Subject: Air cylinder with adjustable stroke for our rental stations

Hello,

We rent out carton-packing stations. Each customer packs a different box, so the pusher's travel is reset at every hire, often by people in a hurry. We need a double-acting air cylinder of the 32 mm bore size with a 50 mm stroke, whose extension can be shortened by up to 25 mm. This must be done from outside, with ordinary spanners, to within 1 mm. We would take about 5,000 a year.

At 6 bar it should give at least 290 N of usable force in each direction. The loads weigh up to 21 kg and run on their own guides, at up to 800 mm/s. The cylinder must not knock hard at either end, whatever the setting. Customers should be able to tune how softly it stops, but not to wind an adjuster out under pressure.

It has to fit our present SC32 mounts:
- 143 mm between the mounting faces
- at each end, a round pilot 28 mm across and 15 mm long, and four M6 threads on a 33 mm square, for screws that reach at most 14 mm in
- rod thread M10 x 1.25, 22 mm long with its run-out, and its tip 47 mm from the front mounting face when retracted
- G1/8 ports, both on one side

The body may be 52 mm square at most, the whole 350 mm long with the rod in, and the mass 1 kg. Our magnetic switches must read the piston from outside.

Supply is filtered air at up to 9 bar, with a proof test at 13.5 bar. Stations stand in places from -5 to 70 °C. Our depots reseal worn cylinders with hand tools.

We know that you build cylinders on hand benches and can't grind or plate piston rods yourselves. Please plan around that.

Regards,
Fleet engineering

# The design

**What the load asks of a 32 mm bore**

A 21 kg load lifted straight up needs 206 N, and the brief wants 290 N usable each way. The rod's M10 thread needs a bar thicker than 10 mm. A 12 mm rod through both ends leaves π/4 × (32² − 12²) ≈ 690 mm² on each side, or 414 N at 6 bar and 621 N at 9 bar. That leaves 124 N for friction at 6 bar. A 16 mm rod would leave 362 N and only 72 N for friction, so I take 12 mm.

Stopping is harder than pushing. 21 kg at 800 mm/s carries 6.7 J, which is a lot for a cylinder this size.

**Where a stop for the extension can go**

A screw through the rear cap would stop the piston's return, not its extension. A threaded stop round the front rod could limit extension from inside, but it would stick out by its 25 mm of travel. Only 32 mm of rod shows past the front pilot when retracted, and the load's thread takes 22 mm of that.

So the rod also leaves the rear cap and carries a collar there. As the rod extends, the collar comes up against the rear nose. This adds 106 mm behind that nose and makes the cylinder 311 mm long. It also gives equal force both ways, and two rod bushes whose centres stay 145 mm apart at every stroke.

**Body and mounts share the same corners**

The mounting threads lie on a 33 mm square, where the body's own bolts want to be. One option is to screw the caps onto a threaded barrel and tap the mounts in the castings. The ports would then stop wherever the thread tightens, and each new hire would wear an aluminium thread.

Instead, four tie rods clamp the caps to a plain tube, and each of their ends sits in a steel sleeve nut 20 mm long. The rod takes 7 mm of the nut's thread, and the other 9.5 mm is the mounting thread. The nuts lie 2 mm below the face, so a foot seats on the cap.

At 6 N m each rod pulls 6/(0.2 × 0.006) = 5 kN. Proof pressure pushes the caps apart with 1.35 × 690 = 0.9 kN in all, against 20 kN of clamp. Mounting screws at 5 N m pull 4.2 kN, too little to lift a nut if friction is alike. Its scatter, and cold that slackens steel rods round an aluminium tube, can use up the 0.8 kN between them, so the least clamp at −5 °C must be worked out before release.

**Barrel, caps and piston**

The caps take 27.5 mm each of the 143 mm, so the barrel is 88 mm long. That holds two 6 mm spigots, the 50 mm stroke, a 24 mm piston and 2 mm to spare at the front.

The barrel is 6063-T6 tube, 40 mm outside, honed and hard anodised. Aluminium lets a switch outside see the magnet ring in the piston. The tube clears the tie rods by 0.7 mm.

At 10,000 caps a year a die is justified, so the caps are die cast in A380 and machined where things fit. They are 46 mm square at the barrel, and draft brings them to 45 mm at the mounting face. Port and cushion valve sit side by side between two nut bores, which leaves walls of only 1.1 and 1.0 mm to those bores. The castings are therefore impregnated against pores.

The piston is turned from 6061-T6. An acetal band guides it, so its aluminium doesn't rub on the barrel.

**Joining two rods through one piston**

Both rods are cut from bought chromed C45 bar, so neither needs grinding or plating here. The front rod's stud passes through the piston and a cushion sleeve on each side, and screws into the rear rod with M8 x 1. Thread locker and 12 N m give 12/(0.2 × 0.008) = 7.5 kN. That is 219 MPa in the thread relief. A blow on the stop pulls on this joint with an estimated 2.5 kN, so it stays closed.

**Stopping softly at a movable end**

Rubber alone at both ends would be simpler. I allow about 1 J on a 6 mm bumper, which holds 21 kg to 300 mm/s. An air cushion should take about 2 J, or 430 mm/s, so I fit one at each end.

A 16 mm sleeve enters a floating seal and traps the air over the last 21 mm at the rear and 19 mm at the front. The air leaves past a brass needle. To take 2 J as well as the thrust, the front cushion needs (414 × 0.019 + 2)/(603 × 0.019) = 0.86 N/mm² on average at 6 bar. At 9 bar the thrust is 621 N and the average 1.20 N/mm². The peak will be higher and must be measured; if it passes the proof pressure of 1.35 N/mm², speed or supply pressure must come down.

The needle opens in 2.5 turns. A retainer ring carries its thread and stops its shoulder, so it can't be wound out. Pressed in and staked, that ring would cost a new cap for one worn O-ring. Instead, a 1.5 mm pin lies in a slot across its flank, which holds it and keeps it from turning. The barrel's end shuts the pin in, so the ring stays put until the cap is off. Even a needle forced shut at 0.5 N m pushes the ring out with only 0.5/(0.2 × 0.004) = 625 N, or 177 MPa across the pin's two sheared sections.

Screwing the collar in shortens the front cushion by the same amount. Past 19 mm only the TPU bumper on the rear nose softens that end. The bumper should give about 1.2 mm under 1 J, within the 2 mm left before the piston meets the front cap.

**Collar and lock nut**

The collar moves 25 mm in 20 turns. Its 29 mm counterbore passes over smooth rod, so the rod's thread stays outside the seal at every setting. At full stroke the smooth length still reaches 9 mm past the nose. The collar is 27.5 mm across, so a rear foot with a 28 mm hole goes on over it. A spanner on its 22 mm hexagon holds it while the lock nut is tightened.

**Bought parts and air**

Seals, O-rings, oil-filled bronze bushes, guide band, magnet ring, retainer pins, M10 nuts and shipping caps are bought. The rubber is nitrile. There is no wiring in the cylinder. Each port opens through a 6 mm passage. At 800 mm/s air moves there at 690 × 0.8/28.3 = 20 m/s. The station supplies the valve, tubes and throttles.

**Assembly and resealing**

- Bush, seals and needle valve go into each cap. A screwdriver turns the needle, and the retainer with it, until the pin slides into the retainer's slot. Grease keeps the pin there until the barrel covers it.
- The piston, with its rings, and both sleeves are stacked on the front rod, and the rear rod is screwed on with a 5 mm key in its tail.
- The rod group enters the barrel, the caps go on with ports aligned, the tie rods go through, and the sleeve nuts are tightened crosswise.
- Bumper, collar and nuts follow.

A depot reverses this with keys and spanners, and a magnet for the retainer pins. The needle is first shut, then eased back a quarter turn, because a shut needle presses the retainer against its pin and the magnet couldn't draw it. That leaves 1.4 mm of the retainer's thread free at the top. A spare needle, screwed in there upside down by hand before the pin comes out, then draws the valve from the cap.

**Check against the brief**

- Stroke 50 mm, shortened by up to 25 mm with spanners: met.
- Setting within 1 mm: to be tested. A sixth of a turn is 0.2 mm, but the bumper also gives a little with pressure.
- 290 N usable: to be tested for friction; 414 N before it.
- 21 kg and 800 mm/s: missed together. By estimate, 21 kg may run at 430 mm/s on a full air cushion, but at only 300 mm/s into the front stop once the collar has shortened that cushion; 800 mm/s suits 6 kg and 3 kg. Each end needs adjustable hydraulic shock absorbers for 6.7 J plus the thrust over their travel, and those for extension must follow the collar's setting.
- No hard knock at any setting: missed at 21 kg and 800 mm/s, whose 6.7 J neither stop can take; to be tested within those limits. Retraction ends with the piston's metal rim on the cap, so that end relies on its air cushion alone.
- Tunable stops: met at the rear; missed at the front when the stroke is shortened by more than 19 mm, where only the bumper works until the collar has its absorbers.
- Cushion adjusters that can't be wound out under pressure: met.
- Mounts, rod thread and ports: met, with 143 mm between faces, 28 × 15 mm pilots, M6 on a 33 mm square with the tie rods' ends 15 mm in, M10 x 1.25 over 22 mm with its tip at 47 mm, and both G1/8 ports on one side.
- 52 mm square: met without the absorbers, 46 mm; to be worked out with them.
- 350 mm: met without the absorbers, 311 mm, or 315 mm with the shipping sleeve; still open with them.
- 1 kg: met by estimate without the absorbers, 0.85 kg; to be worked out with them.
- Switches read from outside: to be tested.
- 9 bar and 13.5 bar proof: to be tested for leaks; the clamp has ample reserve.
- −5 to 70 °C: to be tested, above all the bumper when cold.
- Resealing with hand tools: met, also for the needle's O-ring, whose retainer comes out once its pin is drawn.
- No grinding or plating of piston rods here: met, as they are cut from chromed bar.
- 5,000 a year on hand benches: not shown; the bench time for each cylinder must be worked out.

The round rod can turn and takes no useful side load, so the guide must do both jobs. The gap between collar and bumper can pinch a finger and needs a guard on the station. The collar is reset there at every hire, so opening that guard must shut off and vent the air. A load that is lifted would then drop, so the station must hold it first. A mounting screw forced past 5 N m can lift its nut, so the fitting instructions must set that torque.

The model that follows still lacks the shock absorbers. The guard's air cut-off and the hold for a lifted load belong to the station, so fleet engineering must agree to build them. I won't release the cylinder without all three.

design.py (build123d, millimetres) builds the pieces and their assembly, and ends with product, the parts list, where each made piece names the folder of its shop programs. Its other words: bodies: what moves as one, the first standing still; joins: how the copies of a body hold; joints: a tree, each at 0 in the pose drawn; after: joints that move first; holds_by: the pair that keeps a setting, or hand, or load; loose: taken away before the rest moves; flexible: thin and springy; stops: copies that meet at the end of a range; order: each copy with the way it comes from, and how far; show: about six seconds of the product at work; stands: false if it is held, hung or bolted down; mounted: what a wall, door or bench holds; set: formed after fitting; yearly: how many are made in a year; spec: the ratings, loads, sizes and flows of such a product; drives: what moves each axis; tools: tool points with their payload.

FILE: design.py
"""X 50-25: double-acting tie-rod air cylinder with air cushions and a stop collar that shortens the extension."""
from math import isclose, radians, tan

from build123d import *


BORE = 32
STROKE = 50
ADJUSTMENT = 25
EDGE = 0.3
SEAT_EDGE = 0.2  # on faces that bear a thread's preload
CHAMFER = 0.5
HEX_CHAMFER = 30
LEAD_IN, LEAD_IN_L = 0.5, 1.4  # 20 degree ramp on the ends of barrel and rods that a seal passes
PRESS_FIT = 0.04

# Barrel
BARREL_D = 40
BARREL_L = 38 + STROKE
BARREL_BORE = BORE + 0.06  # as honed; hard anodised and polished it is 32 H9, Ra 0.4

# End cap: z runs from the barrel's seat out to the nose, and the port looks along +y
CAP_SQUARE = 46  # at the barrel; the draft leaves 45 at the mounting face
CAP_L = 27.5
CAP_CORNER_R = 3.5
CAP_DRAFT = 1
NOSE_D, NOSE_L = 28, 15  # held to the SC32 pilot for feet and flanges
NOSE_END = CAP_L + NOSE_L
POCKET_INNER_R, POCKET_OUTER, CORNER_BOSS_R = 15, 20.8, 6.3
POCKET_CORNER_R, POCKET_FLOOR_R = 1.6, 0.6
POCKET_DEPTH, PORT_POCKET_DEPTH, PORT_BOSS_D = 22, 12, 14
CORING_R, CORING_W, CORING_DEPTH, CORING_FROM, CORING_SPAN = 18.2, 2.6, 5, 92, 30  # under the barrel's end, between port and retainer pin
CORE_DRAFT, CORING_DRAFT = 2.2, 4
SPIGOT_D, SPIGOT_L = BORE - 0.05, 6
STATIC_CORD, STATIC_GLAND, STATIC_GROOVE_W = 1.5, 1.2, 2  # O-rings squeezed 20 %
SPIGOT_GROOVE_D, SPIGOT_GROOVE_Z = BORE - 2 * STATIC_GLAND, -4.2
BARREL_RING_D = 29
CAVITY_D, CAVITY_MOUTH_D, CAVITY_END = 18, 19, 22
CUSHION_GROOVE_D, CUSHION_GROOVE_Z, CUSHION_GROOVE_W = 22, -4.5, 5.2  # for a 16 x 22 cushion seal
BUSH_D, BUSH_L, BUSH_END = 15, 12, 34.5  # H7 seat for a bush to ISO 2795
BUSH_BORE = 12.04  # 12 E7, as the mandrel that presses it in leaves it: 0.05 to 0.09 of play on the rod
THROAT_D = 13
ROD_GROOVE_D, ROD_GROOVE_Z, ROD_GROOVE_W = 19, 36, 5
MOUTH_D = 14.5

# Port: G1/8 to ISO 1179-1, with a spot face wide enough for a 15.9 bonded seal
PORT_X, PORT_Z = -5.5, 13.5  # leaves a wall to the sleeve nut and the cushion valve beside it
PORT_THREAD_D, PORT_PITCH, PORT_THREAD_L = 9.728, 0.907, 10.8  # 8.5 of full thread, and the tap's lead
PORT_DRILL_D, PORT_DRILL_L = 8.8, 12.3
PORT_FACE_D, PORT_FACE_Y = 16.2, 22.3  # clean metal all round in the drafted face
PASSAGE_D, PASSAGE_END_Y = 6, 4

# Cushion valve: chamber > duct > needle bore > seat > cavity
NEEDLE_X, NEEDLE_Z = 6.5, 9
RETAINER_D, RETAINER_L, RETAINER_Y = 8, 5.5, 16.5
RETAINER_MOUTH_Y, RETAINER_PLAY = 22.5, 0.05
PIN_D, PIN_L = 1.5, 14  # lies across the retainer's flank; the barrel's end shuts it in
PIN_X, PIN_Y = 2.9, 18.75
PIN_HOLE_D, PIN_HOLE_L = 1.55, 14.2
NEEDLE_BORE_D, NEEDLE_MOUTH_D = 5.6, 6
SEAT_D, SEAT_Y = 2, 10
DUCT_D, DUCT_Y, DUCT_END = 1.6, 11.3, 7.5
DRILL_POINT = tan(radians(20))  # rise of a 140 degree drill's cone for each mm of radius
NEEDLE_FLOOR_Y = SEAT_Y + DRILL_POINT * (NEEDLE_BORE_D - SEAT_D) / 2
NEEDLE_THREAD_D, NEEDLE_PITCH = 4, 0.5
NEEDLE_LIFT, NEEDLE_SET = 1.25, 0.5  # whole travel, and the opening as delivered
NEEDLE_TAPER, NEEDLE_TIP_Z, NEEDLE_NECK_Z = 0.2, -2, 1.5  # from where it meets its seat
NEEDLE_LAND_D, NEEDLE_LAND_L = NEEDLE_BORE_D - 0.1, 0.9
NEEDLE_RING_D, NEEDLE_CORD, NEEDLE_GROOVE_W = 4, 1, 1.4
NEEDLE_SHOULDER_Z = RETAINER_Y - SEAT_Y - NEEDLE_LIFT
NEEDLE_GROOVE_Z = NEEDLE_SHOULDER_Z - NEEDLE_LAND_L - NEEDLE_GROOVE_W
NEEDLE_RELIEF_D, NEEDLE_RELIEF_W = 3.2, 1.2
NEEDLE_TOP_Z = RETAINER_Y - SEAT_Y + NEEDLE_THREAD_D  # one diameter of thread is engaged when it is shut
NEEDLE_SLOT_W, NEEDLE_SLOT_DEPTH = 1, 1

# Tie rods and sleeve nuts: the free half of each nut is an SC32 mounting thread, M6 on a 33 square.
# The nuts lie below the mounting face, so that a foot or flange seats on the cap. They are tightened to 6 N m: 5 kN, 128 MPa on a
# seat of 39 mm2. Mounting screws reach 14 into the cap at most and take 5 N m (4.2 kN), which neither lifts nor turns a nut.
# One forced to 10 N m (8.3 kN) puts 212 MPa on the far seat, of the 290 that VDI 2230 allows this alloy in bearing,
# and 413 MPa in the hard-drawn tie rod, which yields at 565.
BOLT_SQUARE = 33
TIE_D, TIE_THREAD_D, TIE_PITCH, TIE_THREAD_L = 5.3, 6, 1, 8
TIE_HOLE_D, TIE_ENGAGED = 6.2, 7
NUT_BORE_D, NUT_SEAT_Z = 10, 5.5
SLEEVE_NUT_D, SLEEVE_NUT_L = NUT_BORE_D - 0.2, 20
SOCKET_AF, SOCKET_DEPTH = 6.1, 3.5  # for a 6 mm key to ISO 2936
TIE_L = BARREL_L + 2 * (NUT_SEAT_Z + TIE_ENGAGED)

# Piston, about its middle; a groove is (diameter, middle, width)
PISTON_D = BORE - 0.6
OVERTRAVEL = 2  # left before the front cap at full stroke, so that the bumper can give
PISTON_L = BARREL_L - 2 * SPIGOT_L - STROKE - OVERTRAVEL
PISTON_RECESS_D, PISTON_RECESS = 28, 1  # keeps the cushion duct open at the stop
HUB_L = PISTON_L - 2 * PISTON_RECESS
BAND_D, BAND_T, BAND_W, BAND_Z, BAND_GAP, BAND_SCARF = BORE - 0.2, 1.5, 6, -6.5, 1.5, 10
MAGNET_D, MAGNET_BORE, MAGNET_W, MAGNET_Z, MAGNET_GAP = 31, 24, 4, 5.5, 0.5
GROOVE_PLAY = 0.2
BAND_GROOVE = (BAND_D - 2 * BAND_T, BAND_Z, BAND_W + GROOVE_PLAY)
SEAL_GROOVE = (24, 0, 3.5)  # for a 32 x 24 x 3 piston seal
MAGNET_GROOVE = (MAGNET_BORE, MAGNET_Z, MAGNET_W + GROOVE_PLAY)
PISTON_GROOVES = (BAND_GROOVE, SEAL_GROOVE, MAGNET_GROOVE)
PISTON_SEAL_D, PISTON_SEAL_BORE, PISTON_SEAL_W = 32.6, 23.5, 3  # free sizes

# Rods
ROD_D = 12  # held to the standard rod of the 32 bore
ROD_BAR_D = ROD_D - 0.03  # piston rod bar 12 f8, sold ground, hard chromed and polished
ROD_THREAD_D, ROD_PITCH, ROD_THREAD_L = 10, 1.25, 22  # SC32 rod end, M10 x 1.25
ROD_RELIEF_D, RELIEF_W, THREAD_CHAMFER = 8.2, 2, 0.9  # the reliefs have a full radius against fatigue
ROD_REACH = 47  # from the mounting face to the tip, retracted
FLATS_AF, FLATS_L = 10, 7
FLATS_RAMP = 30  # degrees; the flats run out, and lift the rod seal's lip as the front cap goes on
STUD_D, STUD_PLAY, PILOT_L = 8.5, 0.02, 12
# The rods are joined with thread locker at 12 N m: 7.5 kN, 219 MPa in the relief and 187 MPa under each shoulder
STUD_THREAD_D, STUD_PITCH, STUD_THREAD_L, STUD_RELIEF_D = 8, 1, 13, 6.6
SOCKET_PILOT_L, SOCKET_THREAD_END = PILOT_L + 1, PILOT_L + STUD_THREAD_L + 3
SOCKET_DRILL_D, SOCKET_DRILL_END = STUD_THREAD_D - STUD_PITCH, SOCKET_THREAD_END + 3
KEY_AF, KEY_DEPTH, KEY_DRILL_L = 5.1, 5, 7  # in the rear rod's tail, for a 5 mm key to ISO 2936
NUT_AF, NUT_L = 17, 6  # JIS B 1181 type 3
ROD_NUT_GAP = 0.5

# Cushion sleeve and seals
SLEEVE_D, SLEEVE_L, SLEEVE_FLANGE = 16, 28.5, 4
SLEEVE_RAMP, SLEEVE_RAMP_L = 1.3, 3.5  # the nose clears the seal's lip by 1 a side, and the seal floats 0.3
CUSHION_SEAL_D, CUSHION_SEAL_W, CUSHION_LIP_D, CUSHION_LIP_Z = 20, 4.6, 15.5, 1.8
CUSHION_RIBS, CUSHION_RIB_D, CUSHION_RIB_W, CUSHION_FOOT = 6, 21.4, 2, 0.8  # keep 30 mm2 open for starting air
ROD_SEAL_W, WIPER_L, LIP_SQUEEZE, LIP_T, LIP_FLAT = 4.8, 1.2, 0.35, 1.1, 0.3  # the wiper ends inside the nose, clear of the bumper

# Stroke adjuster
BUMPER_D, BUMPER_L, BUMPER_EDGE_R = NOSE_D, 6, 0.8
BUMPER_BORE, MOULD_DRAFT = ROD_D + 0.2, 1
COLLAR_D = NOSE_D - 0.5  # held under the SC32 pilot, so that a rear foot goes on over it
COLLAR_ROUND_L, COLLAR_AF, COLLAR_L = 27, 22, 44
COLLAR_BORE, COLLAR_MOUTH, COLLAR_FACE_D = 17, 1, 24
COLLAR_OVERLAP = 3  # smooth rod inside the collar when it is backed off
COLLAR_BORE_L = COLLAR_OVERLAP + ADJUSTMENT + 1

# Shipping caps
PLUG_FLANGE_D, PLUG_FLANGE_T, PLUG_BORE = 14, 1, 7.2
PLUG_D, PLUG_L, PLUG_TAPER, PLUG_NOSE_R = PORT_DRILL_D + 0.3, 7, 2, 1.2  # grips the crests of the port's thread
PROTECTOR_D, PROTECTOR_POINT_L, PROTECTOR_SHOULDER_R, PROTECTOR_TIP_R = 12.4, 4, 3, 1
PROTECTOR_L = ROD_THREAD_L - NUT_L - ROD_NUT_GAP
PROTECTOR_BORE, PROTECTOR_DRAFT = ROD_THREAD_D - 0.5, 0.5  # free size, stretched over the thread

# Places along x from the middle of the barrel, retracted
AXIS_Z = CAP_SQUARE / 2
CAP_X = BARREL_L / 2
PISTON_X = (STROKE + OVERTRAVEL) / 2
FRONT_SHOULDER_X = PISTON_X - HUB_L / 2 - SLEEVE_FLANGE
REAR_SHOULDER_X = PISTON_X + HUB_L / 2 + SLEEVE_FLANGE
TIP_X = -CAP_X - CAP_L - ROD_REACH
BUMPER_X = CAP_X + NOSE_END
COLLAR_X = BUMPER_X + BUMPER_L + STROKE
LOCK_NUT_X = COLLAR_X + COLLAR_L
FRONT_ROD_L = FRONT_SHOULDER_X - TIP_X
STUD_L = REAR_SHOULDER_X - FRONT_SHOULDER_X + PILOT_L
STUD_END = FRONT_ROD_L + STUD_L + STUD_THREAD_L
REAR_ROD_L = LOCK_NUT_X + NUT_L - REAR_SHOULDER_X
REAR_SMOOTH_L = COLLAR_X + COLLAR_OVERLAP - REAR_SHOULDER_X
FLATS_TURN, ROD_NUT_TURN, COLLAR_TURN = 22, 7, 30


def section(points, rounds=()):
    """Half section through (radius, z) points, to revolve about z; rounds: (index of a point, fillet radius)."""
    with BuildSketch(Plane.XZ) as half:
        with BuildLine():
            Polyline(*points, close=True)
        make_face()
        for index, radius in rounds:
            fillet(half.vertices().sort_by_distance((*points[index], 0))[0], radius)
    return half.sketch


def band(bore, d, z, width):
    """Half section of a plain ring or a groove that starts at z."""
    return section([(bore / 2, z), (d / 2, z), (d / 2, z + width), (bore / 2, z + width)])


def relief(d, z):
    """Half section of a rod's round-bottomed thread relief that starts at z."""
    with BuildSketch(Plane.XZ) as half:
        with Locations(((d + ROD_D) / 2, z + RELIEF_W / 2)):
            SlotOverall(ROD_D, RELIEF_W)
    return half.sketch


def hexagon(across_flats, z):
    with BuildSketch(Plane.XY.offset(z)) as outline:
        RegularPolygon(across_flats / 2, 6, major_radius=False)
    return outline.sketch


def circles(builder, d):
    return builder.edges().filter_by(GeomType.CIRCLE).filter_by(lambda edge: isclose(edge.radius, d / 2))


def lean(length, degrees):
    return length * tan(radians(degrees))


def port_side(x, y, z):
    """A plane in the cap that looks out of its port face."""
    return Plane((x, y, z), x_dir=(1, 0, 0), z_dir=(0, 1, 0))


def cap_coring(stock):
    """The curved hollow that thins the casting between the barrel's seat and the port."""
    with BuildPart() as coring:
        with BuildSketch(Plane.XY.offset(-stock)):
            with BuildLine(mode=Mode.PRIVATE) as middle:
                CenterArc((0, 0), CORING_R, CORING_FROM, CORING_SPAN)
            SlotArc(middle.wire(), CORING_W + 2 * lean(stock, CORING_DRAFT))
        extrude(amount=CORING_DEPTH + stock, taper=CORING_DRAFT)
        fillet(coring.edges().group_by(Axis.Z)[-1], CHAMFER)
    return coring.part


def cap_block(stock=0.0):
    """The cap's drafted square block with its cored pockets and port boss; stock lengthens it at both faces."""
    with BuildPart() as block:
        grown = lean(stock, CAP_DRAFT)
        with BuildSketch(Plane.XY.offset(-stock)):
            RectangleRounded(CAP_SQUARE + 2 * grown, CAP_SQUARE + 2 * grown, CAP_CORNER_R + grown)
        extrude(amount=CAP_L + 2 * stock, taper=CAP_DRAFT)
        grown = lean(stock, CORE_DRAFT)
        rim = POCKET_OUTER + grown
        for side in range(4):
            with BuildSketch(Plane.XY.offset(CAP_L + stock).rotated((0, 0, 90 * side))):
                Polygon((0, 0), (rim, rim), (-rim, rim), align=None)
                Circle(POCKET_INNER_R - grown, mode=Mode.SUBTRACT)
                with Locations((0, CAP_SQUARE / 2)), GridLocations(BOLT_SQUARE, 0, 2, 1):
                    SlotCenterToCenter(CAP_SQUARE - BOLT_SQUARE, 2 * (CORNER_BOSS_R - grown), rotation=90, mode=Mode.SUBTRACT)
                offset(amount=-POCKET_CORNER_R - grown)
                offset(amount=POCKET_CORNER_R + grown)
            extrude(amount=-stock - (POCKET_DEPTH if side else PORT_POCKET_DEPTH), taper=CORE_DRAFT, mode=Mode.SUBTRACT)
        floors = block.faces().filter_by(Plane.XY).filter_by_position(Axis.Z, 1, CAP_L - 1)
        fillet(floors.edges(), POCKET_FLOOR_R)
        with BuildSketch(port_side(PORT_X, SEAT_Y, PORT_Z)):
            Circle(PORT_BOSS_D / 2)
        extrude(amount=POCKET_OUTER - SEAT_Y)
        add(cap_coring(stock), mode=Mode.SUBTRACT)
    return block.part


def make_end_cap():
    with BuildPart() as cap:
        add(cap_block())
        # Nose, and the spigot with its O-ring groove
        with BuildSketch(Plane.XY.offset(CAP_L)):
            Circle(NOSE_D / 2)
        extrude(amount=NOSE_L)
        with BuildSketch():
            Circle(SPIGOT_D / 2)
        extrude(amount=-SPIGOT_L)
        ends = cap.edges().group_by(Axis.Z)
        chamfer(ends[0] + ends[-1], CHAMFER)
        revolve(band(SPIGOT_GROOVE_D, BORE, SPIGOT_GROOVE_Z, STATIC_GROOVE_W), Axis.Z, mode=Mode.SUBTRACT)
        # Cushion cavity, bush seat, throat and mouth, then the grooves of the two seals
        revolve(section([
            (0, -SPIGOT_L), (CAVITY_MOUTH_D / 2 + CHAMFER, -SPIGOT_L), (CAVITY_MOUTH_D / 2, CHAMFER - SPIGOT_L),
            (CAVITY_MOUTH_D / 2, CUSHION_GROOVE_Z), (CAVITY_D / 2, CUSHION_GROOVE_Z), (CAVITY_D / 2, CAVITY_END),
            (BUSH_D / 2 + CHAMFER, CAVITY_END), (BUSH_D / 2, CAVITY_END + CHAMFER), (BUSH_D / 2, BUSH_END),
            (THROAT_D / 2, BUSH_END), (THROAT_D / 2, ROD_GROOVE_Z), (MOUTH_D / 2, ROD_GROOVE_Z),
            (MOUTH_D / 2, NOSE_END - EDGE), (MOUTH_D / 2 + EDGE, NOSE_END), (0, NOSE_END)]), Axis.Z, mode=Mode.SUBTRACT)
        revolve(band(0, CUSHION_GROOVE_D, CUSHION_GROOVE_Z, CUSHION_GROOVE_W), Axis.Z, mode=Mode.SUBTRACT)
        revolve(band(0, ROD_GROOVE_D, ROD_GROOVE_Z, ROD_GROOVE_W), Axis.Z, mode=Mode.SUBTRACT)
        # Corner holes for tie rods and sleeve nuts
        with Locations((0, 0, CAP_L)), GridLocations(BOLT_SQUARE, BOLT_SQUARE, 2, 2):
            CounterBoreHole(TIE_HOLE_D / 2, NUT_BORE_D / 2, CAP_L - NUT_SEAT_Z, CAP_L)
        chamfer(circles(cap, NUT_BORE_D).group_by(Axis.Z)[-1] + circles(cap, TIE_HOLE_D).group_by(Axis.Z)[0], EDGE)
        # Port and its passage into the cavity
        port, floor = port_side(PORT_X, 0, PORT_Z), PORT_FACE_Y - PORT_DRILL_L
        revolve(port * section([
            (0, PASSAGE_END_Y), (PASSAGE_D / 2, PASSAGE_END_Y), (PASSAGE_D / 2, floor - DRILL_POINT * (PORT_DRILL_D - PASSAGE_D) / 2),
            (PORT_DRILL_D / 2, floor), (PORT_DRILL_D / 2, PORT_FACE_Y - PORT_THREAD_L), (PORT_THREAD_D / 2, PORT_FACE_Y - PORT_THREAD_L),
            (PORT_THREAD_D / 2, PORT_FACE_Y), (PORT_FACE_D / 2, PORT_FACE_Y), (PORT_FACE_D / 2, CAP_SQUARE), (0, CAP_SQUARE)]),
            Axis(port.origin, port.z_dir), mode=Mode.SUBTRACT)
        # Needle seat, needle bore and retainer seat, and the duct from the chamber
        valve = port_side(NEEDLE_X, 0, NEEDLE_Z)
        revolve(valve * section([
            (0, PASSAGE_END_Y), (SEAT_D / 2, PASSAGE_END_Y), (SEAT_D / 2, SEAT_Y),
            (NEEDLE_BORE_D / 2, NEEDLE_FLOOR_Y), (NEEDLE_BORE_D / 2, RETAINER_Y - lean((NEEDLE_MOUTH_D - NEEDLE_BORE_D) / 2, 60)),
            (NEEDLE_MOUTH_D / 2, RETAINER_Y), (RETAINER_D / 2, RETAINER_Y), (RETAINER_D / 2, RETAINER_MOUTH_Y),
            (RETAINER_D / 2 + CHAMFER, RETAINER_MOUTH_Y + CHAMFER), (0, RETAINER_MOUTH_Y + CHAMFER)]),
            Axis(valve.origin, valve.z_dir), mode=Mode.SUBTRACT)
        with BuildSketch(Plane.XY.offset(-SPIGOT_L)), Locations((NEEDLE_X, DUCT_Y)):
            Circle(DUCT_D / 2)
        extrude(amount=SPIGOT_L + DUCT_END, mode=Mode.SUBTRACT)
        # Hole for the retainer's pin, drilled from the barrel's seat
        revolve(Pos(PIN_X, PIN_Y, 0) * section([
            (0, 0), (PIN_HOLE_D / 2, 0), (PIN_HOLE_D / 2, PIN_HOLE_L), (0, PIN_HOLE_L + DRILL_POINT * PIN_HOLE_D / 2)]),
            Axis((PIN_X, PIN_Y, 0), (0, 0, 1)), mode=Mode.SUBTRACT)
    return cap.part


def make_barrel():
    inside, outside = BARREL_BORE / 2, BARREL_D / 2
    with BuildPart() as barrel:
        revolve(section([(inside, LEAD_IN_L), (inside + LEAD_IN, 0), (outside, 0), (outside, BARREL_L),
                         (inside + LEAD_IN, BARREL_L), (inside, BARREL_L - LEAD_IN_L)]), Axis.Z)
        chamfer(circles(barrel, BARREL_D), EDGE)
    return barrel.part


def make_tie_rod():
    """Hard-drawn wire with an M6 thread rolled up at each end."""
    with BuildPart() as rod:
        revolve(band(0, TIE_D, 0, TIE_L), Axis.Z)
        for z in (0, TIE_L - TIE_THREAD_L):
            revolve(band(0, TIE_THREAD_D, z, TIE_THREAD_L), Axis.Z)
        ends = rod.edges().group_by(Axis.Z)
        chamfer(ends[0] + ends[-1], CHAMFER)
    return rod.part


def make_sleeve_nut():
    with BuildPart() as nut:
        with BuildSketch():
            Circle(SLEEVE_NUT_D / 2)
        extrude(amount=SLEEVE_NUT_L)
        chamfer(nut.edges().filter_by(GeomType.CIRCLE), SEAT_EDGE)
        extrude(hexagon(SOCKET_AF, SLEEVE_NUT_L), amount=-SOCKET_DEPTH, mode=Mode.SUBTRACT)
        Hole(TIE_THREAD_D / 2)
    return nut.part


def make_front_rod():
    """From the tip at z = 0: load thread, spanner flats, chromed length, and the stud that carries the piston."""
    rod_r, thread_r, stud_r, screw_r = ROD_BAR_D / 2, ROD_THREAD_D / 2, (STUD_D - STUD_PLAY) / 2, STUD_THREAD_D / 2
    pilot_end, flats_end = FRONT_ROD_L + STUD_L, ROD_THREAD_L + FLATS_L
    with BuildPart() as rod:
        revolve(section([
            (0, 0), (thread_r - THREAD_CHAMFER, 0), (thread_r, THREAD_CHAMFER), (thread_r, ROD_THREAD_L),
            (rod_r - LEAD_IN, ROD_THREAD_L), (rod_r, ROD_THREAD_L + LEAD_IN_L), (rod_r, FRONT_ROD_L - SEAT_EDGE),
            (rod_r - SEAT_EDGE, FRONT_ROD_L), (stud_r, FRONT_ROD_L),
            (stud_r, pilot_end - LEAD_IN_L), (screw_r, pilot_end), (screw_r, STUD_END - THREAD_CHAMFER),
            (screw_r - THREAD_CHAMFER, STUD_END), (0, STUD_END)]), Axis.Z)
        revolve(relief(ROD_RELIEF_D, ROD_THREAD_L - RELIEF_W), Axis.Z, mode=Mode.SUBTRACT)
        revolve(relief(STUD_RELIEF_D, pilot_end), Axis.Z, mode=Mode.SUBTRACT)
        with BuildSketch(Plane.YZ):
            Polygon((FLATS_AF / 2, flats_end), (FLATS_AF / 2, ROD_THREAD_L), (ROD_D, ROD_THREAD_L),
                    (ROD_D, flats_end + lean(ROD_D - FLATS_AF / 2, 90 - FLATS_RAMP)), align=None)
            mirror(about=Plane.YZ)
        extrude(amount=ROD_D, both=True, mode=Mode.SUBTRACT)
    return rod.part


def make_rear_rod():
    """From the piston at z = 0: socket for the stud, chromed length, the collar's thread, and the hexagon that it is screwed on by."""
    rod_r, thread_r, drill_r = ROD_BAR_D / 2, ROD_THREAD_D / 2, SOCKET_DRILL_D / 2
    with BuildPart() as rod:
        revolve(section([
            (0, 0), (rod_r - SEAT_EDGE, 0), (rod_r, SEAT_EDGE),
            (rod_r, REAR_SMOOTH_L - LEAD_IN_L), (rod_r - LEAD_IN, REAR_SMOOTH_L), (thread_r, REAR_SMOOTH_L),
            (thread_r, REAR_ROD_L - THREAD_CHAMFER), (thread_r - THREAD_CHAMFER, REAR_ROD_L), (0, REAR_ROD_L)]), Axis.Z)
        revolve(relief(ROD_RELIEF_D, REAR_SMOOTH_L), Axis.Z, mode=Mode.SUBTRACT)
        revolve(section([
            (0, 0), (STUD_D / 2 + EDGE, 0), (STUD_D / 2, EDGE), (STUD_D / 2, SOCKET_PILOT_L), (STUD_THREAD_D / 2, SOCKET_PILOT_L),
            (STUD_THREAD_D / 2, SOCKET_THREAD_END), (drill_r, SOCKET_THREAD_END), (drill_r, SOCKET_DRILL_END),
            (0, SOCKET_DRILL_END + DRILL_POINT * drill_r)]), Axis.Z, mode=Mode.SUBTRACT)
        key_r, floor = KEY_AF / 2, REAR_ROD_L - KEY_DRILL_L
        revolve(section([(0, floor - DRILL_POINT * key_r), (key_r, floor), (key_r, REAR_ROD_L - CHAMFER), (key_r + CHAMFER, REAR_ROD_L),
                         (0, REAR_ROD_L)]), Axis.Z, mode=Mode.SUBTRACT)
        extrude(hexagon(KEY_AF, REAR_ROD_L), amount=-KEY_DEPTH, mode=Mode.SUBTRACT)
    return rod.part


def make_piston():
    with BuildPart() as piston:
        Cylinder(PISTON_D / 2, PISTON_L)
        chamfer(piston.edges().filter_by(GeomType.CIRCLE), EDGE)
        for z in (-PISTON_L / 2, HUB_L / 2):
            revolve(band(0, PISTON_RECESS_D, z, PISTON_RECESS), Axis.Z, mode=Mode.SUBTRACT)
        for d, z, width in PISTON_GROOVES:
            revolve(band(d, BORE, z - width / 2, width), Axis.Z, mode=Mode.SUBTRACT)
        # Bore for the stud, with the gland of its O-ring at the rear
        Hole(STUD_D / 2)
        revolve(band(0, STUD_D + 2 * STATIC_GLAND, HUB_L / 2 - STATIC_GROOVE_W, STATIC_GROOVE_W), Axis.Z, mode=Mode.SUBTRACT)
        mouths = piston.edges().filter_by(GeomType.CIRCLE).filter_by(lambda edge: edge.radius < ROD_D / 2).sort_by(Axis.Z)
        chamfer([mouths[0], mouths[-1]], EDGE)
    return piston.part


def make_cushion_sleeve():
    """Slips over the rod's end; the rod's shoulder clamps its flange to the piston."""
    outside = SLEEVE_D / 2
    with BuildPart() as sleeve:
        revolve(section([
            (STUD_D / 2, 0), (outside, 0), (outside, SLEEVE_L - SLEEVE_RAMP_L), (outside - SLEEVE_RAMP, SLEEVE_L),
            (ROD_D / 2 + EDGE, SLEEVE_L), (ROD_D / 2, SLEEVE_L - EDGE), (ROD_D / 2, SLEEVE_FLANGE), (STUD_D / 2, SLEEVE_FLANGE)]), Axis.Z)
        chamfer(circles(sleeve, STUD_D), EDGE)
    return sleeve.part


def make_piston_seal():
    """Double-acting compact seal: one bead in the groove and one on the bore."""
    inner, outer = (PISTON_SEAL_BORE + PISTON_SEAL_W) / 2, (PISTON_SEAL_D - PISTON_SEAL_W) / 2
    with BuildPart() as seal:
        with BuildSketch(Plane.XZ) as beads:
            with Locations(((inner + outer) / 2, 0)), PolarLocations((outer - inner) / 2, 2):
                Circle(PISTON_SEAL_W / 2)
            fillet(beads.vertices().filter_by_position(Axis.X, inner, outer), CHAMFER)
        revolve(axis=Axis.Z)
    return seal.part


def make_wear_band():
    with BuildPart() as ring:
        revolve(band(BAND_D - 2 * BAND_T, BAND_D, -BAND_W / 2, BAND_W), Axis.Z)
        with BuildSketch(Plane.YZ):
            Rectangle(BAND_GAP, 2 * BAND_W, rotation=BAND_SCARF)
        extrude(amount=BAND_D, mode=Mode.SUBTRACT)
    return ring.part


def make_magnet_ring():
    """Cut through once, so that it bends open over the piston."""
    with BuildPart() as ring:
        revolve(band(MAGNET_BORE, MAGNET_D, -MAGNET_W / 2, MAGNET_W), Axis.Z)
        with BuildSketch(Plane.YZ):
            Rectangle(MAGNET_GAP, 2 * MAGNET_W)
        extrude(amount=MAGNET_D, mode=Mode.SUBTRACT)
    return ring.part


def make_rod_bush():
    """Oil-filled plain bearing, with its bore as fitted."""
    with BuildPart() as bush:
        revolve(band(BUSH_BORE, BUSH_D + PRESS_FIT, 0, BUSH_L), Axis.Z)
        chamfer(bush.edges().filter_by(GeomType.CIRCLE), EDGE)
    return bush.part


def make_rod_seal():
    """U-cup, open to the pressure at z = 0, with a wiper lip on its back; the lips are drawn free."""
    rod, groove = ROD_D / 2, ROD_GROOVE_D / 2
    inner, outer, middle = rod - LIP_SQUEEZE, groove + LIP_SQUEEZE, (rod + groove) / 2
    root, top = ROD_SEAL_W / 2, ROD_SEAL_W + WIPER_L
    with BuildPart() as seal:
        revolve(section([
            (inner, LIP_FLAT), (inner, 0), (inner + LIP_T, 0), (middle - LIP_T / 2, root), (middle + LIP_T / 2, root),
            (outer - LIP_T, 0), (outer, 0), (outer, LIP_FLAT), (groove, root), (groove, ROD_SEAL_W), (MOUTH_D / 2, ROD_SEAL_W),
            (inner + LIP_T, top), (inner, top), (inner, top - LIP_FLAT), (rod + LIP_FLAT, ROD_SEAL_W), (rod + LIP_FLAT, root)],
            rounds=[(3, CHAMFER), (4, CHAMFER)]), Axis.Z)
    return seal.part


def make_cushion_seal():
    """Floating check seal with an entry cone. Its plain back shuts on the groove's wall; ribs centre it, and their feet
    hold it off the other wall, so that starting air passes between them however far the sleeve spreads it."""
    lip, mouth, outside = CUSHION_LIP_D / 2, SLEEVE_D / 2 + EDGE, CUSHION_SEAL_D / 2
    with BuildPart() as seal:
        revolve(section([(mouth, CUSHION_FOOT), (outside, CUSHION_FOOT), (outside, CUSHION_SEAL_W), (mouth, CUSHION_SEAL_W),
                         (lip, CUSHION_LIP_Z + LIP_FLAT), (lip, CUSHION_LIP_Z)]), Axis.Z)
        with BuildSketch():
            with PolarLocations(outside, CUSHION_RIBS):
                Rectangle(CUSHION_RIB_W, CUSHION_RIB_W)
            Circle(CUSHION_RIB_D / 2, mode=Mode.INTERSECT)
        extrude(amount=CUSHION_SEAL_W - CHAMFER)
    return seal.part


def make_cushion_needle():
    """z = 0 is the circle on its taper that meets the seat."""
    tip, neck = (SEAT_D / 2 + NEEDLE_TAPER * z for z in (NEEDLE_TIP_Z, NEEDLE_NECK_Z))
    land, stem, under = NEEDLE_LAND_D / 2, NEEDLE_THREAD_D / 2, NEEDLE_GROOVE_Z - NEEDLE_LAND_L
    with BuildPart() as needle:
        revolve(section([
            (0, NEEDLE_TIP_Z), (tip, NEEDLE_TIP_Z), (neck, NEEDLE_NECK_Z), (neck, under), (land, under), (land, NEEDLE_SHOULDER_Z),
            (stem, NEEDLE_SHOULDER_Z), (stem, NEEDLE_TOP_Z - EDGE), (stem - EDGE, NEEDLE_TOP_Z), (0, NEEDLE_TOP_Z)]), Axis.Z)
        revolve(band(NEEDLE_RING_D, NEEDLE_BORE_D, NEEDLE_GROOVE_Z, NEEDLE_GROOVE_W), Axis.Z, mode=Mode.SUBTRACT)
        revolve(band(NEEDLE_RELIEF_D, NEEDLE_BORE_D, NEEDLE_SHOULDER_Z, NEEDLE_RELIEF_W), Axis.Z, mode=Mode.SUBTRACT)
        with BuildSketch(Plane.XY.offset(NEEDLE_TOP_Z)):
            Rectangle(NEEDLE_BORE_D, NEEDLE_SLOT_W)
        extrude(amount=-NEEDLE_SLOT_DEPTH, mode=Mode.SUBTRACT)
    return needle.part


def make_needle_retainer():
    """Ring with a slot for its pin. It carries the needle's thread, and stops its shoulder so that it can't be screwed out."""
    with BuildPart() as retainer:
        with BuildSketch():
            Circle((RETAINER_D - RETAINER_PLAY) / 2)
        extrude(amount=RETAINER_L)
        chamfer(retainer.edges().filter_by(GeomType.CIRCLE), EDGE)
        Hole(NEEDLE_THREAD_D / 2)
        with BuildSketch(Plane.XZ), Locations((PIN_X - NEEDLE_X + PIN_HOLE_D / 2, PIN_Y - RETAINER_Y)):
            Rectangle(RETAINER_D, PIN_HOLE_D, align=(Align.MAX, Align.CENTER))
        extrude(amount=RETAINER_D, both=True, mode=Mode.SUBTRACT)
    return retainer.part


def make_retainer_pin():
    with BuildPart() as pin:
        with BuildSketch():
            Circle(PIN_D / 2)
        extrude(amount=PIN_L)
        chamfer(pin.edges().filter_by(GeomType.CIRCLE), SEAT_EDGE)
    return pin.part


def make_bumper():
    draft = lean(BUMPER_L, MOULD_DRAFT)
    with BuildPart() as bumper:
        revolve(section([(BUMPER_BORE / 2, 0), (BUMPER_D / 2, 0), (BUMPER_D / 2 - draft, BUMPER_L), (BUMPER_BORE / 2 + draft, BUMPER_L)],
                        rounds=[(2, BUMPER_EDGE_R)]), Axis.Z)
    return bumper.part


def corner_cone(face_d, z, way):
    """Half section that takes the corners off a hexagon's end; way is the side that the end looks to."""
    r = face_d / 2
    return section([(r, z), (2 * r, z), (2 * r, z - way * lean(r, HEX_CHAMFER))])


def make_stop_collar():
    """z = 0 is the face that meets the bumper."""
    with BuildPart() as collar:
        with BuildSketch():
            Circle(COLLAR_D / 2)
        extrude(amount=COLLAR_ROUND_L)
        chamfer(collar.edges().filter_by(GeomType.CIRCLE), CHAMFER)
        extrude(hexagon(COLLAR_AF, COLLAR_ROUND_L), amount=COLLAR_L - COLLAR_ROUND_L)
        revolve(corner_cone(COLLAR_FACE_D, COLLAR_L, 1), Axis.Z, mode=Mode.SUBTRACT)
        revolve(section([(0, 0), (COLLAR_BORE / 2 + COLLAR_MOUTH, 0), (COLLAR_BORE / 2, COLLAR_MOUTH),
                         (COLLAR_BORE / 2, COLLAR_BORE_L), (0, COLLAR_BORE_L)]), Axis.Z, mode=Mode.SUBTRACT)
        Hole(ROD_THREAD_D / 2)
        chamfer(circles(collar, ROD_THREAD_D), EDGE)
    return collar.part


def make_nut():
    with BuildPart() as nut:
        extrude(hexagon(NUT_AF, 0), amount=NUT_L)
        for z, way in ((0, -1), (NUT_L, 1)):
            revolve(corner_cone(NUT_AF - CHAMFER, z, way), Axis.Z, mode=Mode.SUBTRACT)
        Hole(ROD_THREAD_D / 2)
    return nut.part


def make_port_plug():
    """Tapered push-in plug; z = 0 is the underside of its flange."""
    draft, floor = lean(PLUG_L, PLUG_TAPER), PLUG_FLANGE_T - PLUG_L
    with BuildPart() as plug:
        revolve(section([
            (0, -PLUG_L), (PLUG_D / 2 - draft, -PLUG_L), (PLUG_D / 2, 0), (PLUG_FLANGE_D / 2, 0), (PLUG_FLANGE_D / 2, PLUG_FLANGE_T),
            (PLUG_BORE / 2, PLUG_FLANGE_T), (PLUG_BORE / 2 - draft, floor), (0, floor)],
            rounds=[(1, PLUG_NOSE_R), (4, EDGE), (5, CHAMFER), (6, CHAMFER)]), Axis.Z)
    return plug.part


def make_thread_protector():
    """Soft pointed sleeve, open at z = 0."""
    outside, inside, draft = PROTECTOR_D / 2, PROTECTOR_BORE / 2, lean(PROTECTOR_L, PROTECTOR_DRAFT)
    top, wall = PROTECTOR_L + PROTECTOR_POINT_L, outside - inside
    with BuildPart() as protector:
        revolve(section([
            (inside + draft, 0), (outside + draft, 0), (outside, PROTECTOR_L + CHAMFER), (CHAMFER, top), (0, top),
            (0, top - wall), (inside, PROTECTOR_L)],
            rounds=[(2, PROTECTOR_SHOULDER_R), (3, PROTECTOR_TIP_R), (6, PROTECTOR_SHOULDER_R - wall)]), Axis.Z)
    return protector.part


def make_o_ring(bore, cord):
    with BuildPart() as ring:
        Torus((bore + cord) / 2, cord / 2)
    return ring.part


def on_axis(x, way=1, turn=0):
    """A place on the cylinder's axis: the piece's z runs along +x or -x and its y toward the ports' side, then it is turned."""
    return Plane((x, 0, AXIS_Z), x_dir=(0, 0, way), z_dir=(way, 0, 0)).location * Rot(0, 0, way * turn)

CAPS = [on_axis(-CAP_X, -1), on_axis(CAP_X)]  # front, rear
PORTS = [cap * port_side(PORT_X, PORT_FACE_Y, PORT_Z).location for cap in CAPS]
NEEDLES = [cap * port_side(NEEDLE_X, SEAT_Y + NEEDLE_SET, NEEDLE_Z).location for cap in CAPS]
RETAINERS = [cap * port_side(NEEDLE_X, RETAINER_Y, NEEDLE_Z).location for cap in CAPS]
CORNERS = GridLocations(BOLT_SQUARE, BOLT_SQUARE, 2, 2).locations

if __name__ == "__main__":
    end_cap, tie_rod, sleeve_nut, nut = make_end_cap(), make_tie_rod(), make_sleeve_nut(), make_nut()
    rod_bush, rod_seal, cushion_seal, cushion_sleeve = make_rod_bush(), make_rod_seal(), make_cushion_seal(), make_cushion_sleeve()
    cushion_needle, needle_retainer, port_plug = make_cushion_needle(), make_needle_retainer(), make_port_plug()
    retainer_pin = make_retainer_pin()
    barrel_ring, needle_ring = make_o_ring(BARREL_RING_D, STATIC_CORD), make_o_ring(NEEDLE_RING_D, NEEDLE_CORD)
    assembly = Compound(children=[
        on_axis(-CAP_X) * make_barrel(),  # Barrel-1
        *[cap * end_cap for cap in CAPS],  # End cap
        *[on_axis(-TIE_L / 2) * corner * tie_rod for corner in CORNERS],  # Tie rod
        *[cap * corner * Pos(0, 0, NUT_SEAT_Z) * sleeve_nut for cap in CAPS for corner in CORNERS],  # Sleeve nut
        *[cap * Pos(0, 0, BUSH_END - BUSH_L) * rod_bush for cap in CAPS],  # Rod bush
        *[cap * Pos(0, 0, ROD_GROOVE_Z + ROD_GROOVE_W - ROD_SEAL_W) * rod_seal for cap in CAPS],  # Rod seal
        *[cap * Pos(0, 0, CUSHION_GROOVE_Z + CUSHION_GROOVE_W - CUSHION_SEAL_W) * cushion_seal for cap in CAPS],  # Cushion seal
        *[cap * Pos(0, 0, SPIGOT_GROOVE_Z + STATIC_GROOVE_W / 2) * barrel_ring for cap in CAPS],  # Barrel O-ring
        *[place * cushion_needle for place in NEEDLES],  # Cushion needle
        *[place * Pos(0, 0, NEEDLE_GROOVE_Z + NEEDLE_GROOVE_W / 2) * needle_ring for place in NEEDLES],  # Needle O-ring
        *[place * needle_retainer for place in RETAINERS],  # Needle retainer
        *[cap * Pos(PIN_X, PIN_Y, 0) * retainer_pin for cap in CAPS],  # Retainer pin
        *[place * port_plug for place in PORTS],  # Port plug
        on_axis(TIP_X, turn=FLATS_TURN) * make_front_rod(),  # Front rod-1
        on_axis(REAR_SHOULDER_X) * make_rear_rod(),  # Rear rod-1
        on_axis(PISTON_X) * make_piston(),  # Piston-1
        *[on_axis(PISTON_X + way * HUB_L / 2, way) * cushion_sleeve for way in (-1, 1)],  # Cushion sleeve
        on_axis(PISTON_X) * make_piston_seal(),  # Piston seal-1
        on_axis(PISTON_X + BAND_Z) * make_wear_band(),  # Wear band-1
        on_axis(PISTON_X + MAGNET_Z) * make_magnet_ring(),  # Magnet ring-1
        on_axis(PISTON_X + (HUB_L - STATIC_GROOVE_W) / 2) * make_o_ring(STUD_D, STATIC_CORD),  # Stud O-ring-1
        on_axis(BUMPER_X) * make_bumper(),  # Bumper-1
        on_axis(COLLAR_X, turn=COLLAR_TURN) * make_stop_collar(),  # Stop collar-1
        on_axis(LOCK_NUT_X, turn=COLLAR_TURN) * nut,  # Lock nut-1
        on_axis(TIP_X + PROTECTOR_L, turn=ROD_NUT_TURN) * nut,  # Rod nut-1
        on_axis(TIP_X + PROTECTOR_L, -1) * make_thread_protector(),  # Thread protector-1
    ])


def thread(male, d, pitch, start, end):
    return {"male": male, "d": d, "pitch": pitch, "from": [0, 0, start], "to": [0, 0, end]}


def spot(place, x=0, y=0, z=0):
    return [round(v, 3) for v in (place * Pos(x, y, z)).position]


def air_way(n):
    """From the port of cap n to the chamber behind that cap."""
    return {"of": "air", "bar": 9, "in": spot(PORTS[n - 1], z=-PORT_DRILL_L), "out": spot(CAPS[n - 1], y=-DUCT_Y, z=-2 * SPIGOT_L)}


def cap_steps(name, n, out):
    """Bush, seals and cushion valve go into cap n; its nose looks along out."""
    outside, inside = [out, 0, 0], [-out, 0, 0]
    return [
        {"group": f"{name} valve", "steps": [
            {"put": [f"Cushion needle-{n}"]},
            {"put": [f"Needle O-ring-{n}"], "from": [0, 1, 0], "travel": 10},
            {"put": [f"Needle retainer-{n}"], "from": PORT_WAY, "travel": 10}]},
        {"group": f"{name} cap", "steps": [
            {"put": [f"End cap-{n}"]},
            {"put": [f"Rod bush-{n}"], "from": inside, "travel": 45},
            {"put": [f"Rod seal-{n}"], "from": outside, "travel": 12},
            {"put": [f"Cushion seal-{n}"], "from": inside, "travel": 10},
            {"put": [f"Barrel O-ring-{n}"], "from": inside, "travel": 10},
            {"put": [f"@{name} valve"], "from": PORT_WAY, "travel": 20},
            {"put": [f"Retainer pin-{n}"], "from": inside, "travel": 16}]}]


FRONT, REAR, PORT_WAY = [-1, 0, 0], [1, 0, 0], [0, -1, 0]
ENDS = [("front", 1), ("rear", 2)]
PLUG_OFF, PROTECTOR_OFF = 15, 25
COLLAR_IN = 360 * ADJUSTMENT / ROD_PITCH
NEEDLE_SHUT, NEEDLE_OPEN = -360 * NEEDLE_SET / NEEDLE_PITCH, 360 * (NEEDLE_LIFT - NEEDLE_SET) / NEEDLE_PITCH
NITRILE = {"material": "rubber NBR", "finish": "black rubber"}
HEX_NUT = {"bought": "hex nut JIS B1181 type 3 M10x1.25", "material": "mild steel S235", "finish": "zinc steel", "grams": 8,
           "threads": [thread(False, ROD_THREAD_D, ROD_PITCH, 0, NUT_L)]}

product = {
    "name": "Adjustable-stroke pneumatic cylinder x 50-25",
    "yearly": 5000,
    "pieces": {
        "Barrel": {"folder": "barrel", "material": "aluminium 6063-T6", "finish": "aluminium"},
        # The machined caps are also vacuum impregnated against pores before they are painted
        "End cap": {"folder": "end_cap", "material": "aluminium A380", "finish": "black paint", "set": True,
                    "threads": [{"male": False, "d": PORT_THREAD_D, "pitch": PORT_PITCH,
                                 "from": [PORT_X, PORT_FACE_Y, PORT_Z], "to": [PORT_X, PORT_FACE_Y - PORT_THREAD_L, PORT_Z]}]},
        "Tie rod": {"folder": "tie_rod", "material": "steel C45", "finish": "zinc steel",
                    "threads": [thread(True, TIE_THREAD_D, TIE_PITCH, z, z + TIE_THREAD_L) for z in (0, TIE_L - TIE_THREAD_L)]},
        "Sleeve nut": {"folder": "sleeve_nut", "material": "cold-heading steel C10C", "finish": "zinc steel",
                       "threads": [thread(False, TIE_THREAD_D, TIE_PITCH, 0, SLEEVE_NUT_L - SOCKET_DEPTH)]},
        # The rods' chrome comes with the bar; their machined ends are oiled
        "Front rod": {"folder": "front_rod", "material": "steel C45", "finish": "chrome",
                      "threads": [thread(True, ROD_THREAD_D, ROD_PITCH, 0, ROD_THREAD_L - RELIEF_W),
                                  thread(True, STUD_THREAD_D, STUD_PITCH, STUD_END - STUD_THREAD_L + RELIEF_W, STUD_END)]},
        "Rear rod": {"folder": "rear_rod", "material": "steel C45", "finish": "chrome",
                     "threads": [thread(False, STUD_THREAD_D, STUD_PITCH, SOCKET_PILOT_L, SOCKET_THREAD_END),
                                 thread(True, ROD_THREAD_D, ROD_PITCH, REAR_SMOOTH_L + RELIEF_W, REAR_ROD_L)]},
        "Piston": {"folder": "piston", "material": "aluminium 6061-T6", "finish": "aluminium"},
        "Cushion sleeve": {"folder": "cushion_sleeve", "material": "aluminium 6061-T6", "finish": "aluminium"},
        "Piston seal": {"bought": f"double-acting pneumatic piston seal {BORE} x {SEAL_GROOVE[0]} x {PISTON_SEAL_W}", **NITRILE},
        "Wear band": {"bought": f"split piston guide ring {BAND_W} x {BAND_T} for a {BORE} bore",
                      "material": "acetal (POM)", "finish": "white plastic", "flexible": True},
        "Rod bush": {"bought": f"oil-filled sintered bronze bush to ISO 2795, {ROD_D} x {BUSH_D} x {BUSH_L}",
                     "material": "sintered bronze", "finish": "bronze"},
        "Rod seal": {"bought": f"pneumatic rod seal with wiper {ROD_D} x {ROD_GROOVE_D} x {ROD_GROOVE_W}", **NITRILE},
        "Cushion seal": {"bought": f"ribbed pneumatic cushion seal {SLEEVE_D} x {CUSHION_GROOVE_D} x {CUSHION_GROOVE_W}", **NITRILE},
        "Cushion needle": {"folder": "cushion_needle", "material": "brass C360", "finish": "brass",
                           "threads": [thread(True, NEEDLE_THREAD_D, NEEDLE_PITCH, NEEDLE_SHOULDER_Z + NEEDLE_RELIEF_W, NEEDLE_TOP_Z)]},
        "Needle retainer": {"folder": "needle_retainer", "material": "brass C360", "finish": "nickel",
                            "threads": [thread(False, NEEDLE_THREAD_D, NEEDLE_PITCH, 0, RETAINER_L)]},
        "Retainer pin": {"bought": f"zinc-plated straight pin {PIN_D} x {PIN_L}", "material": "steel C45", "finish": "zinc steel"},
        "Bumper": {"folder": "bumper", "material": "TPU", "finish": "#e4e2cf plastic"},
        "Stop collar": {"folder": "stop_collar", "material": "aluminium 6061-T6", "finish": "black anodised",
                        "threads": [thread(False, ROD_THREAD_D, ROD_PITCH, COLLAR_BORE_L, COLLAR_L)]},
        "Port plug": {"bought": "flanged push-in dust plug for G1/8", "material": "LDPE", "finish": "#e3261f plastic"},
        "Thread protector": {"bought": f"push-on thread protector for M{ROD_THREAD_D}",
                             "material": "TPE", "finish": "#c4161c plastic"},
        "Rod nut": HEX_NUT,
        "Lock nut": HEX_NUT,
        # The magnet is mostly ferrite powder; the nitrile only binds it
        "Magnet ring": {"bought": f"split rubber-bonded ferrite magnet ring {MAGNET_D} x {MAGNET_BORE} x {MAGNET_W}",
                        "material": "rubber NBR", "finish": "#4a3a32 plastic", "grams": 4},
        "Barrel O-ring": {"bought": f"ORING {BARREL_RING_D}x{STATIC_CORD}", "material": "rubber NBR"},
        "Needle O-ring": {"bought": f"ORING {NEEDLE_RING_D}x{NEEDLE_CORD}", "material": "rubber NBR"},
        "Stud O-ring": {"bought": f"ORING {STUD_D}x{STATIC_CORD}", "material": "rubber NBR"},
    },
    "bodies": {
        "body": ["Barrel-1", "End cap-1", "End cap-2"],
        "rod": ["Front rod-1", "Rear rod-1", "Piston-1", "Cushion sleeve-1", "Cushion sleeve-2", "Piston seal-1", "Wear band-1",
                "Magnet ring-1", "Stud O-ring-1", "Rod nut-1"],
        "bumper": ["Bumper-1"],
        "collar": ["Stop collar-1"],
        "lock nut": ["Lock nut-1"],
        **{f"{end} needle": [f"Cushion needle-{n}", f"Needle O-ring-{n}"] for end, n in ENDS},
        **{f"{end} plug": [f"Port plug-{n}"] for end, n in ENDS},
        "protector": ["Thread protector-1"],
    },
    "joins": [
        *[[f"Rod bush-{n}", f"End cap-{n}", "press"] for _, n in ENDS],
        ["Front rod-1", "Rear rod-1", "glue"],  # screwed tight with a thread locker that hand tools undo
    ],
    "joints": [
        # Nothing keys the round rod: it also turns freely about its axis
        {"name": "stroke", "type": "slide", "on": "body", "moves": "rod", "at": [PISTON_X, 0, AXIS_Z], "axis": FRONT, "range": [0, STROKE]},
        # The bumper rides freely on the rear rod between nose and collar; the machine must guard that closing gap
        {"name": "bumper", "type": "slide", "on": "body", "moves": "bumper", "at": [BUMPER_X, 0, AXIS_Z], "axis": REAR, "range": [0, STROKE]},
        {"name": "collar", "type": "screw", "on": "rod", "moves": "collar", "at": [LOCK_NUT_X, 0, AXIS_Z], "axis": FRONT,
         "pitch": ROD_PITCH, "range": [0, COLLAR_IN], "holds_by": ["Lock nut-1", "Stop collar-1"]},
        {"name": "lock nut", "type": "screw", "on": "rod", "moves": "lock nut", "at": [LOCK_NUT_X, 0, AXIS_Z], "axis": FRONT,
         "pitch": ROD_PITCH, "range": [0, COLLAR_IN], "after": {"collar": COLLAR_IN}},
        *[{"name": f"{end} needle", "type": "screw", "on": "body", "moves": f"{end} needle", "at": spot(NEEDLES[n - 1]), "axis": PORT_WAY,
           "pitch": NEEDLE_PITCH, "range": [NEEDLE_SHUT, NEEDLE_OPEN], "holds_by": [f"Needle O-ring-{n}", f"End cap-{n}"]} for end, n in ENDS],
        # The three shipping caps are pulled off before the cylinder is piped up
        *[{"name": f"{end} plug", "type": "slide", "on": "body", "moves": f"{end} plug", "at": spot(PORTS[n - 1]), "axis": PORT_WAY,
           "range": [0, PLUG_OFF], "loose": True} for end, n in ENDS],
        {"name": "protector", "type": "slide", "on": "rod", "moves": "protector", "at": [TIP_X, 0, AXIS_Z], "axis": FRONT,
         "range": [0, PROTECTOR_OFF], "loose": True},
    ],
    "stops": [
        {"joint": "stroke", "at": 0, "between": ["Piston-1", "End cap-2"]},
        {"joint": "stroke", "at": STROKE, "between": ["Stop collar-1", "Bumper-1"]},
        {"joint": "bumper", "at": 0, "between": ["Bumper-1", "End cap-2"]},
        {"joint": "bumper", "at": STROKE, "between": ["Bumper-1", "Stop collar-1"]},
        *[{"joint": f"{end} needle", "at": NEEDLE_SHUT, "between": [f"Cushion needle-{n}", f"End cap-{n}"]} for end, n in ENDS],
        *[{"joint": f"{end} needle", "at": NEEDLE_OPEN, "between": [f"Cushion needle-{n}", f"Needle retainer-{n}"]} for end, n in ENDS],
    ],
    # Air is the only supply, from the machine's 5/2 valve; there are no cables. Before friction, 690 mm2 gives 414 N at 6 bar, 621 N at 9.
    "drives": [{"joint": "stroke", "by": ["Barrel-1", "Piston-1"], "rated": 414, "peak": 621, "speed": 800, "brake": False}],
    # The payload is half the thrust at 6 bar, and runs on a guide of its own. The machine's throttles keep its energy to what the stops take:
    # 2 J in an air cushion (21 kg at 430 mm/s, 6 kg at 800), and 1 J on the bumper (21 kg at 300 mm/s, 3 kg at 800) once the collar has
    # shortened the front cushion. 1 J squeezes the bumper 1.2 mm with 2.5 kN, a third of the preload between the rods.
    "tools": [{"on": "Front rod-1", "at": [TIP_X, 0, AXIS_Z], "payload_kg": 21}],
    "order": [
        *cap_steps("front", 1, -1),
        *cap_steps("rear", 2, 1),
        {"group": "piston", "steps": [
            {"put": ["Piston-1"]},
            {"put": ["Piston seal-1"], "from": REAR, "travel": 20},
            {"put": ["Magnet ring-1"], "from": REAR, "travel": 12},
            {"put": ["Wear band-1"], "from": FRONT, "travel": 12}]},
        {"group": "rod", "steps": [
            {"put": ["Front rod-1"]},
            {"put": ["Cushion sleeve-1"], "from": REAR, "travel": 75},
            {"put": ["@piston"], "from": REAR, "travel": 50},
            {"put": ["Stud O-ring-1"], "from": REAR, "travel": 25},
            {"put": ["Cushion sleeve-2"], "from": REAR, "travel": 25},
            {"put": ["Rear rod-1"], "from": REAR, "travel": 30}]},
        {"put": ["Barrel-1"]},
        {"put": ["@rod"], "from": REAR, "travel": 170},
        {"put": ["@front cap"], "from": FRONT, "travel": 90},
        {"put": ["@rear cap"], "from": REAR, "travel": 160},
        {"put": [f"Sleeve nut-{n}" for n in range(1, 5)], "from": FRONT, "travel": 30},
        {"put": [f"Tie rod-{n}" for n in range(1, 5)], "from": REAR, "travel": 135},
        {"put": [f"Sleeve nut-{n}" for n in range(5, 9)], "from": REAR, "travel": 30},
        {"put": ["Bumper-1"], "from": REAR, "travel": 110},
        {"put": ["Stop collar-1"], "from": REAR, "travel": 55},
        {"put": ["Lock nut-1"], "from": REAR, "travel": 10},
        {"put": ["Rod nut-1"], "from": FRONT, "travel": 25},
        {"put": ["Thread protector-1"], "from": FRONT, "travel": 20},
        {"put": ["Port plug-1", "Port plug-2"], "from": PORT_WAY, "travel": 10},
    ],
    "show": [
        {"move": {"front plug": PLUG_OFF, "rear plug": PLUG_OFF, "protector": PROTECTOR_OFF}, "seconds": 0.5},
        {"move": {"stroke": STROKE}, "seconds": 0.8},
        {"move": {"stroke": 0}, "seconds": 0.8},
        {"move": {"collar": COLLAR_IN}, "seconds": 1.3},
        {"move": {"lock nut": COLLAR_IN, "front needle": NEEDLE_OPEN, "rear needle": NEEDLE_OPEN}, "seconds": 1.3},
        {"move": {"stroke": STROKE - ADJUSTMENT}, "seconds": 0.8},
        {"move": {"stroke": 0}, "seconds": 0.8},
    ],
    "stands": False,
    "mounted": ["End cap-1", "End cap-2"],  # by feet or a flange, screwed into the sleeve nuts
    "spec": {
        "grams": 850,
        "size": [None, CAP_SQUARE, CAP_SQUARE],
        "mates": [["End cap-1", "G1/8"], ["End cap-2", "G1/8"], ["Front rod-1", "M10x1.25"], ["Sleeve nut-1", "M6"]],
        "work": [{"drive": "stroke", "by": "fluid", "out": "stroke", "travel": STROKE, "newtons": 290, "rated": 414}],
        "loads": [{"in": "Barrel-1", "bar": 13.5},  # proof pressure
                  {"on": "Stop collar-1", "newtons": 2500, "way": REAR},  # the blow on the bumper
                  {"on": "Front rod-1", "newtons": 621, "way": REAR, "at": [TIP_X, 0, AXIS_Z]}],
        "flows": [
            # In mid-stroke each port is open to its chamber; near an end the air gets out only past that end's needle
            *[{**air_way(n), "open": {"stroke": STROKE / 2}} for _, n in ENDS],
            *[{**air_way(n), "open": {"stroke": at, f"{end} needle": NEEDLE_OPEN}, "shut": {"stroke": at, f"{end} needle": NEEDLE_SHUT}}
              for (end, n), at in zip(ENDS, (0.8 * STROKE, 0.2 * STROKE))]],
    },
}
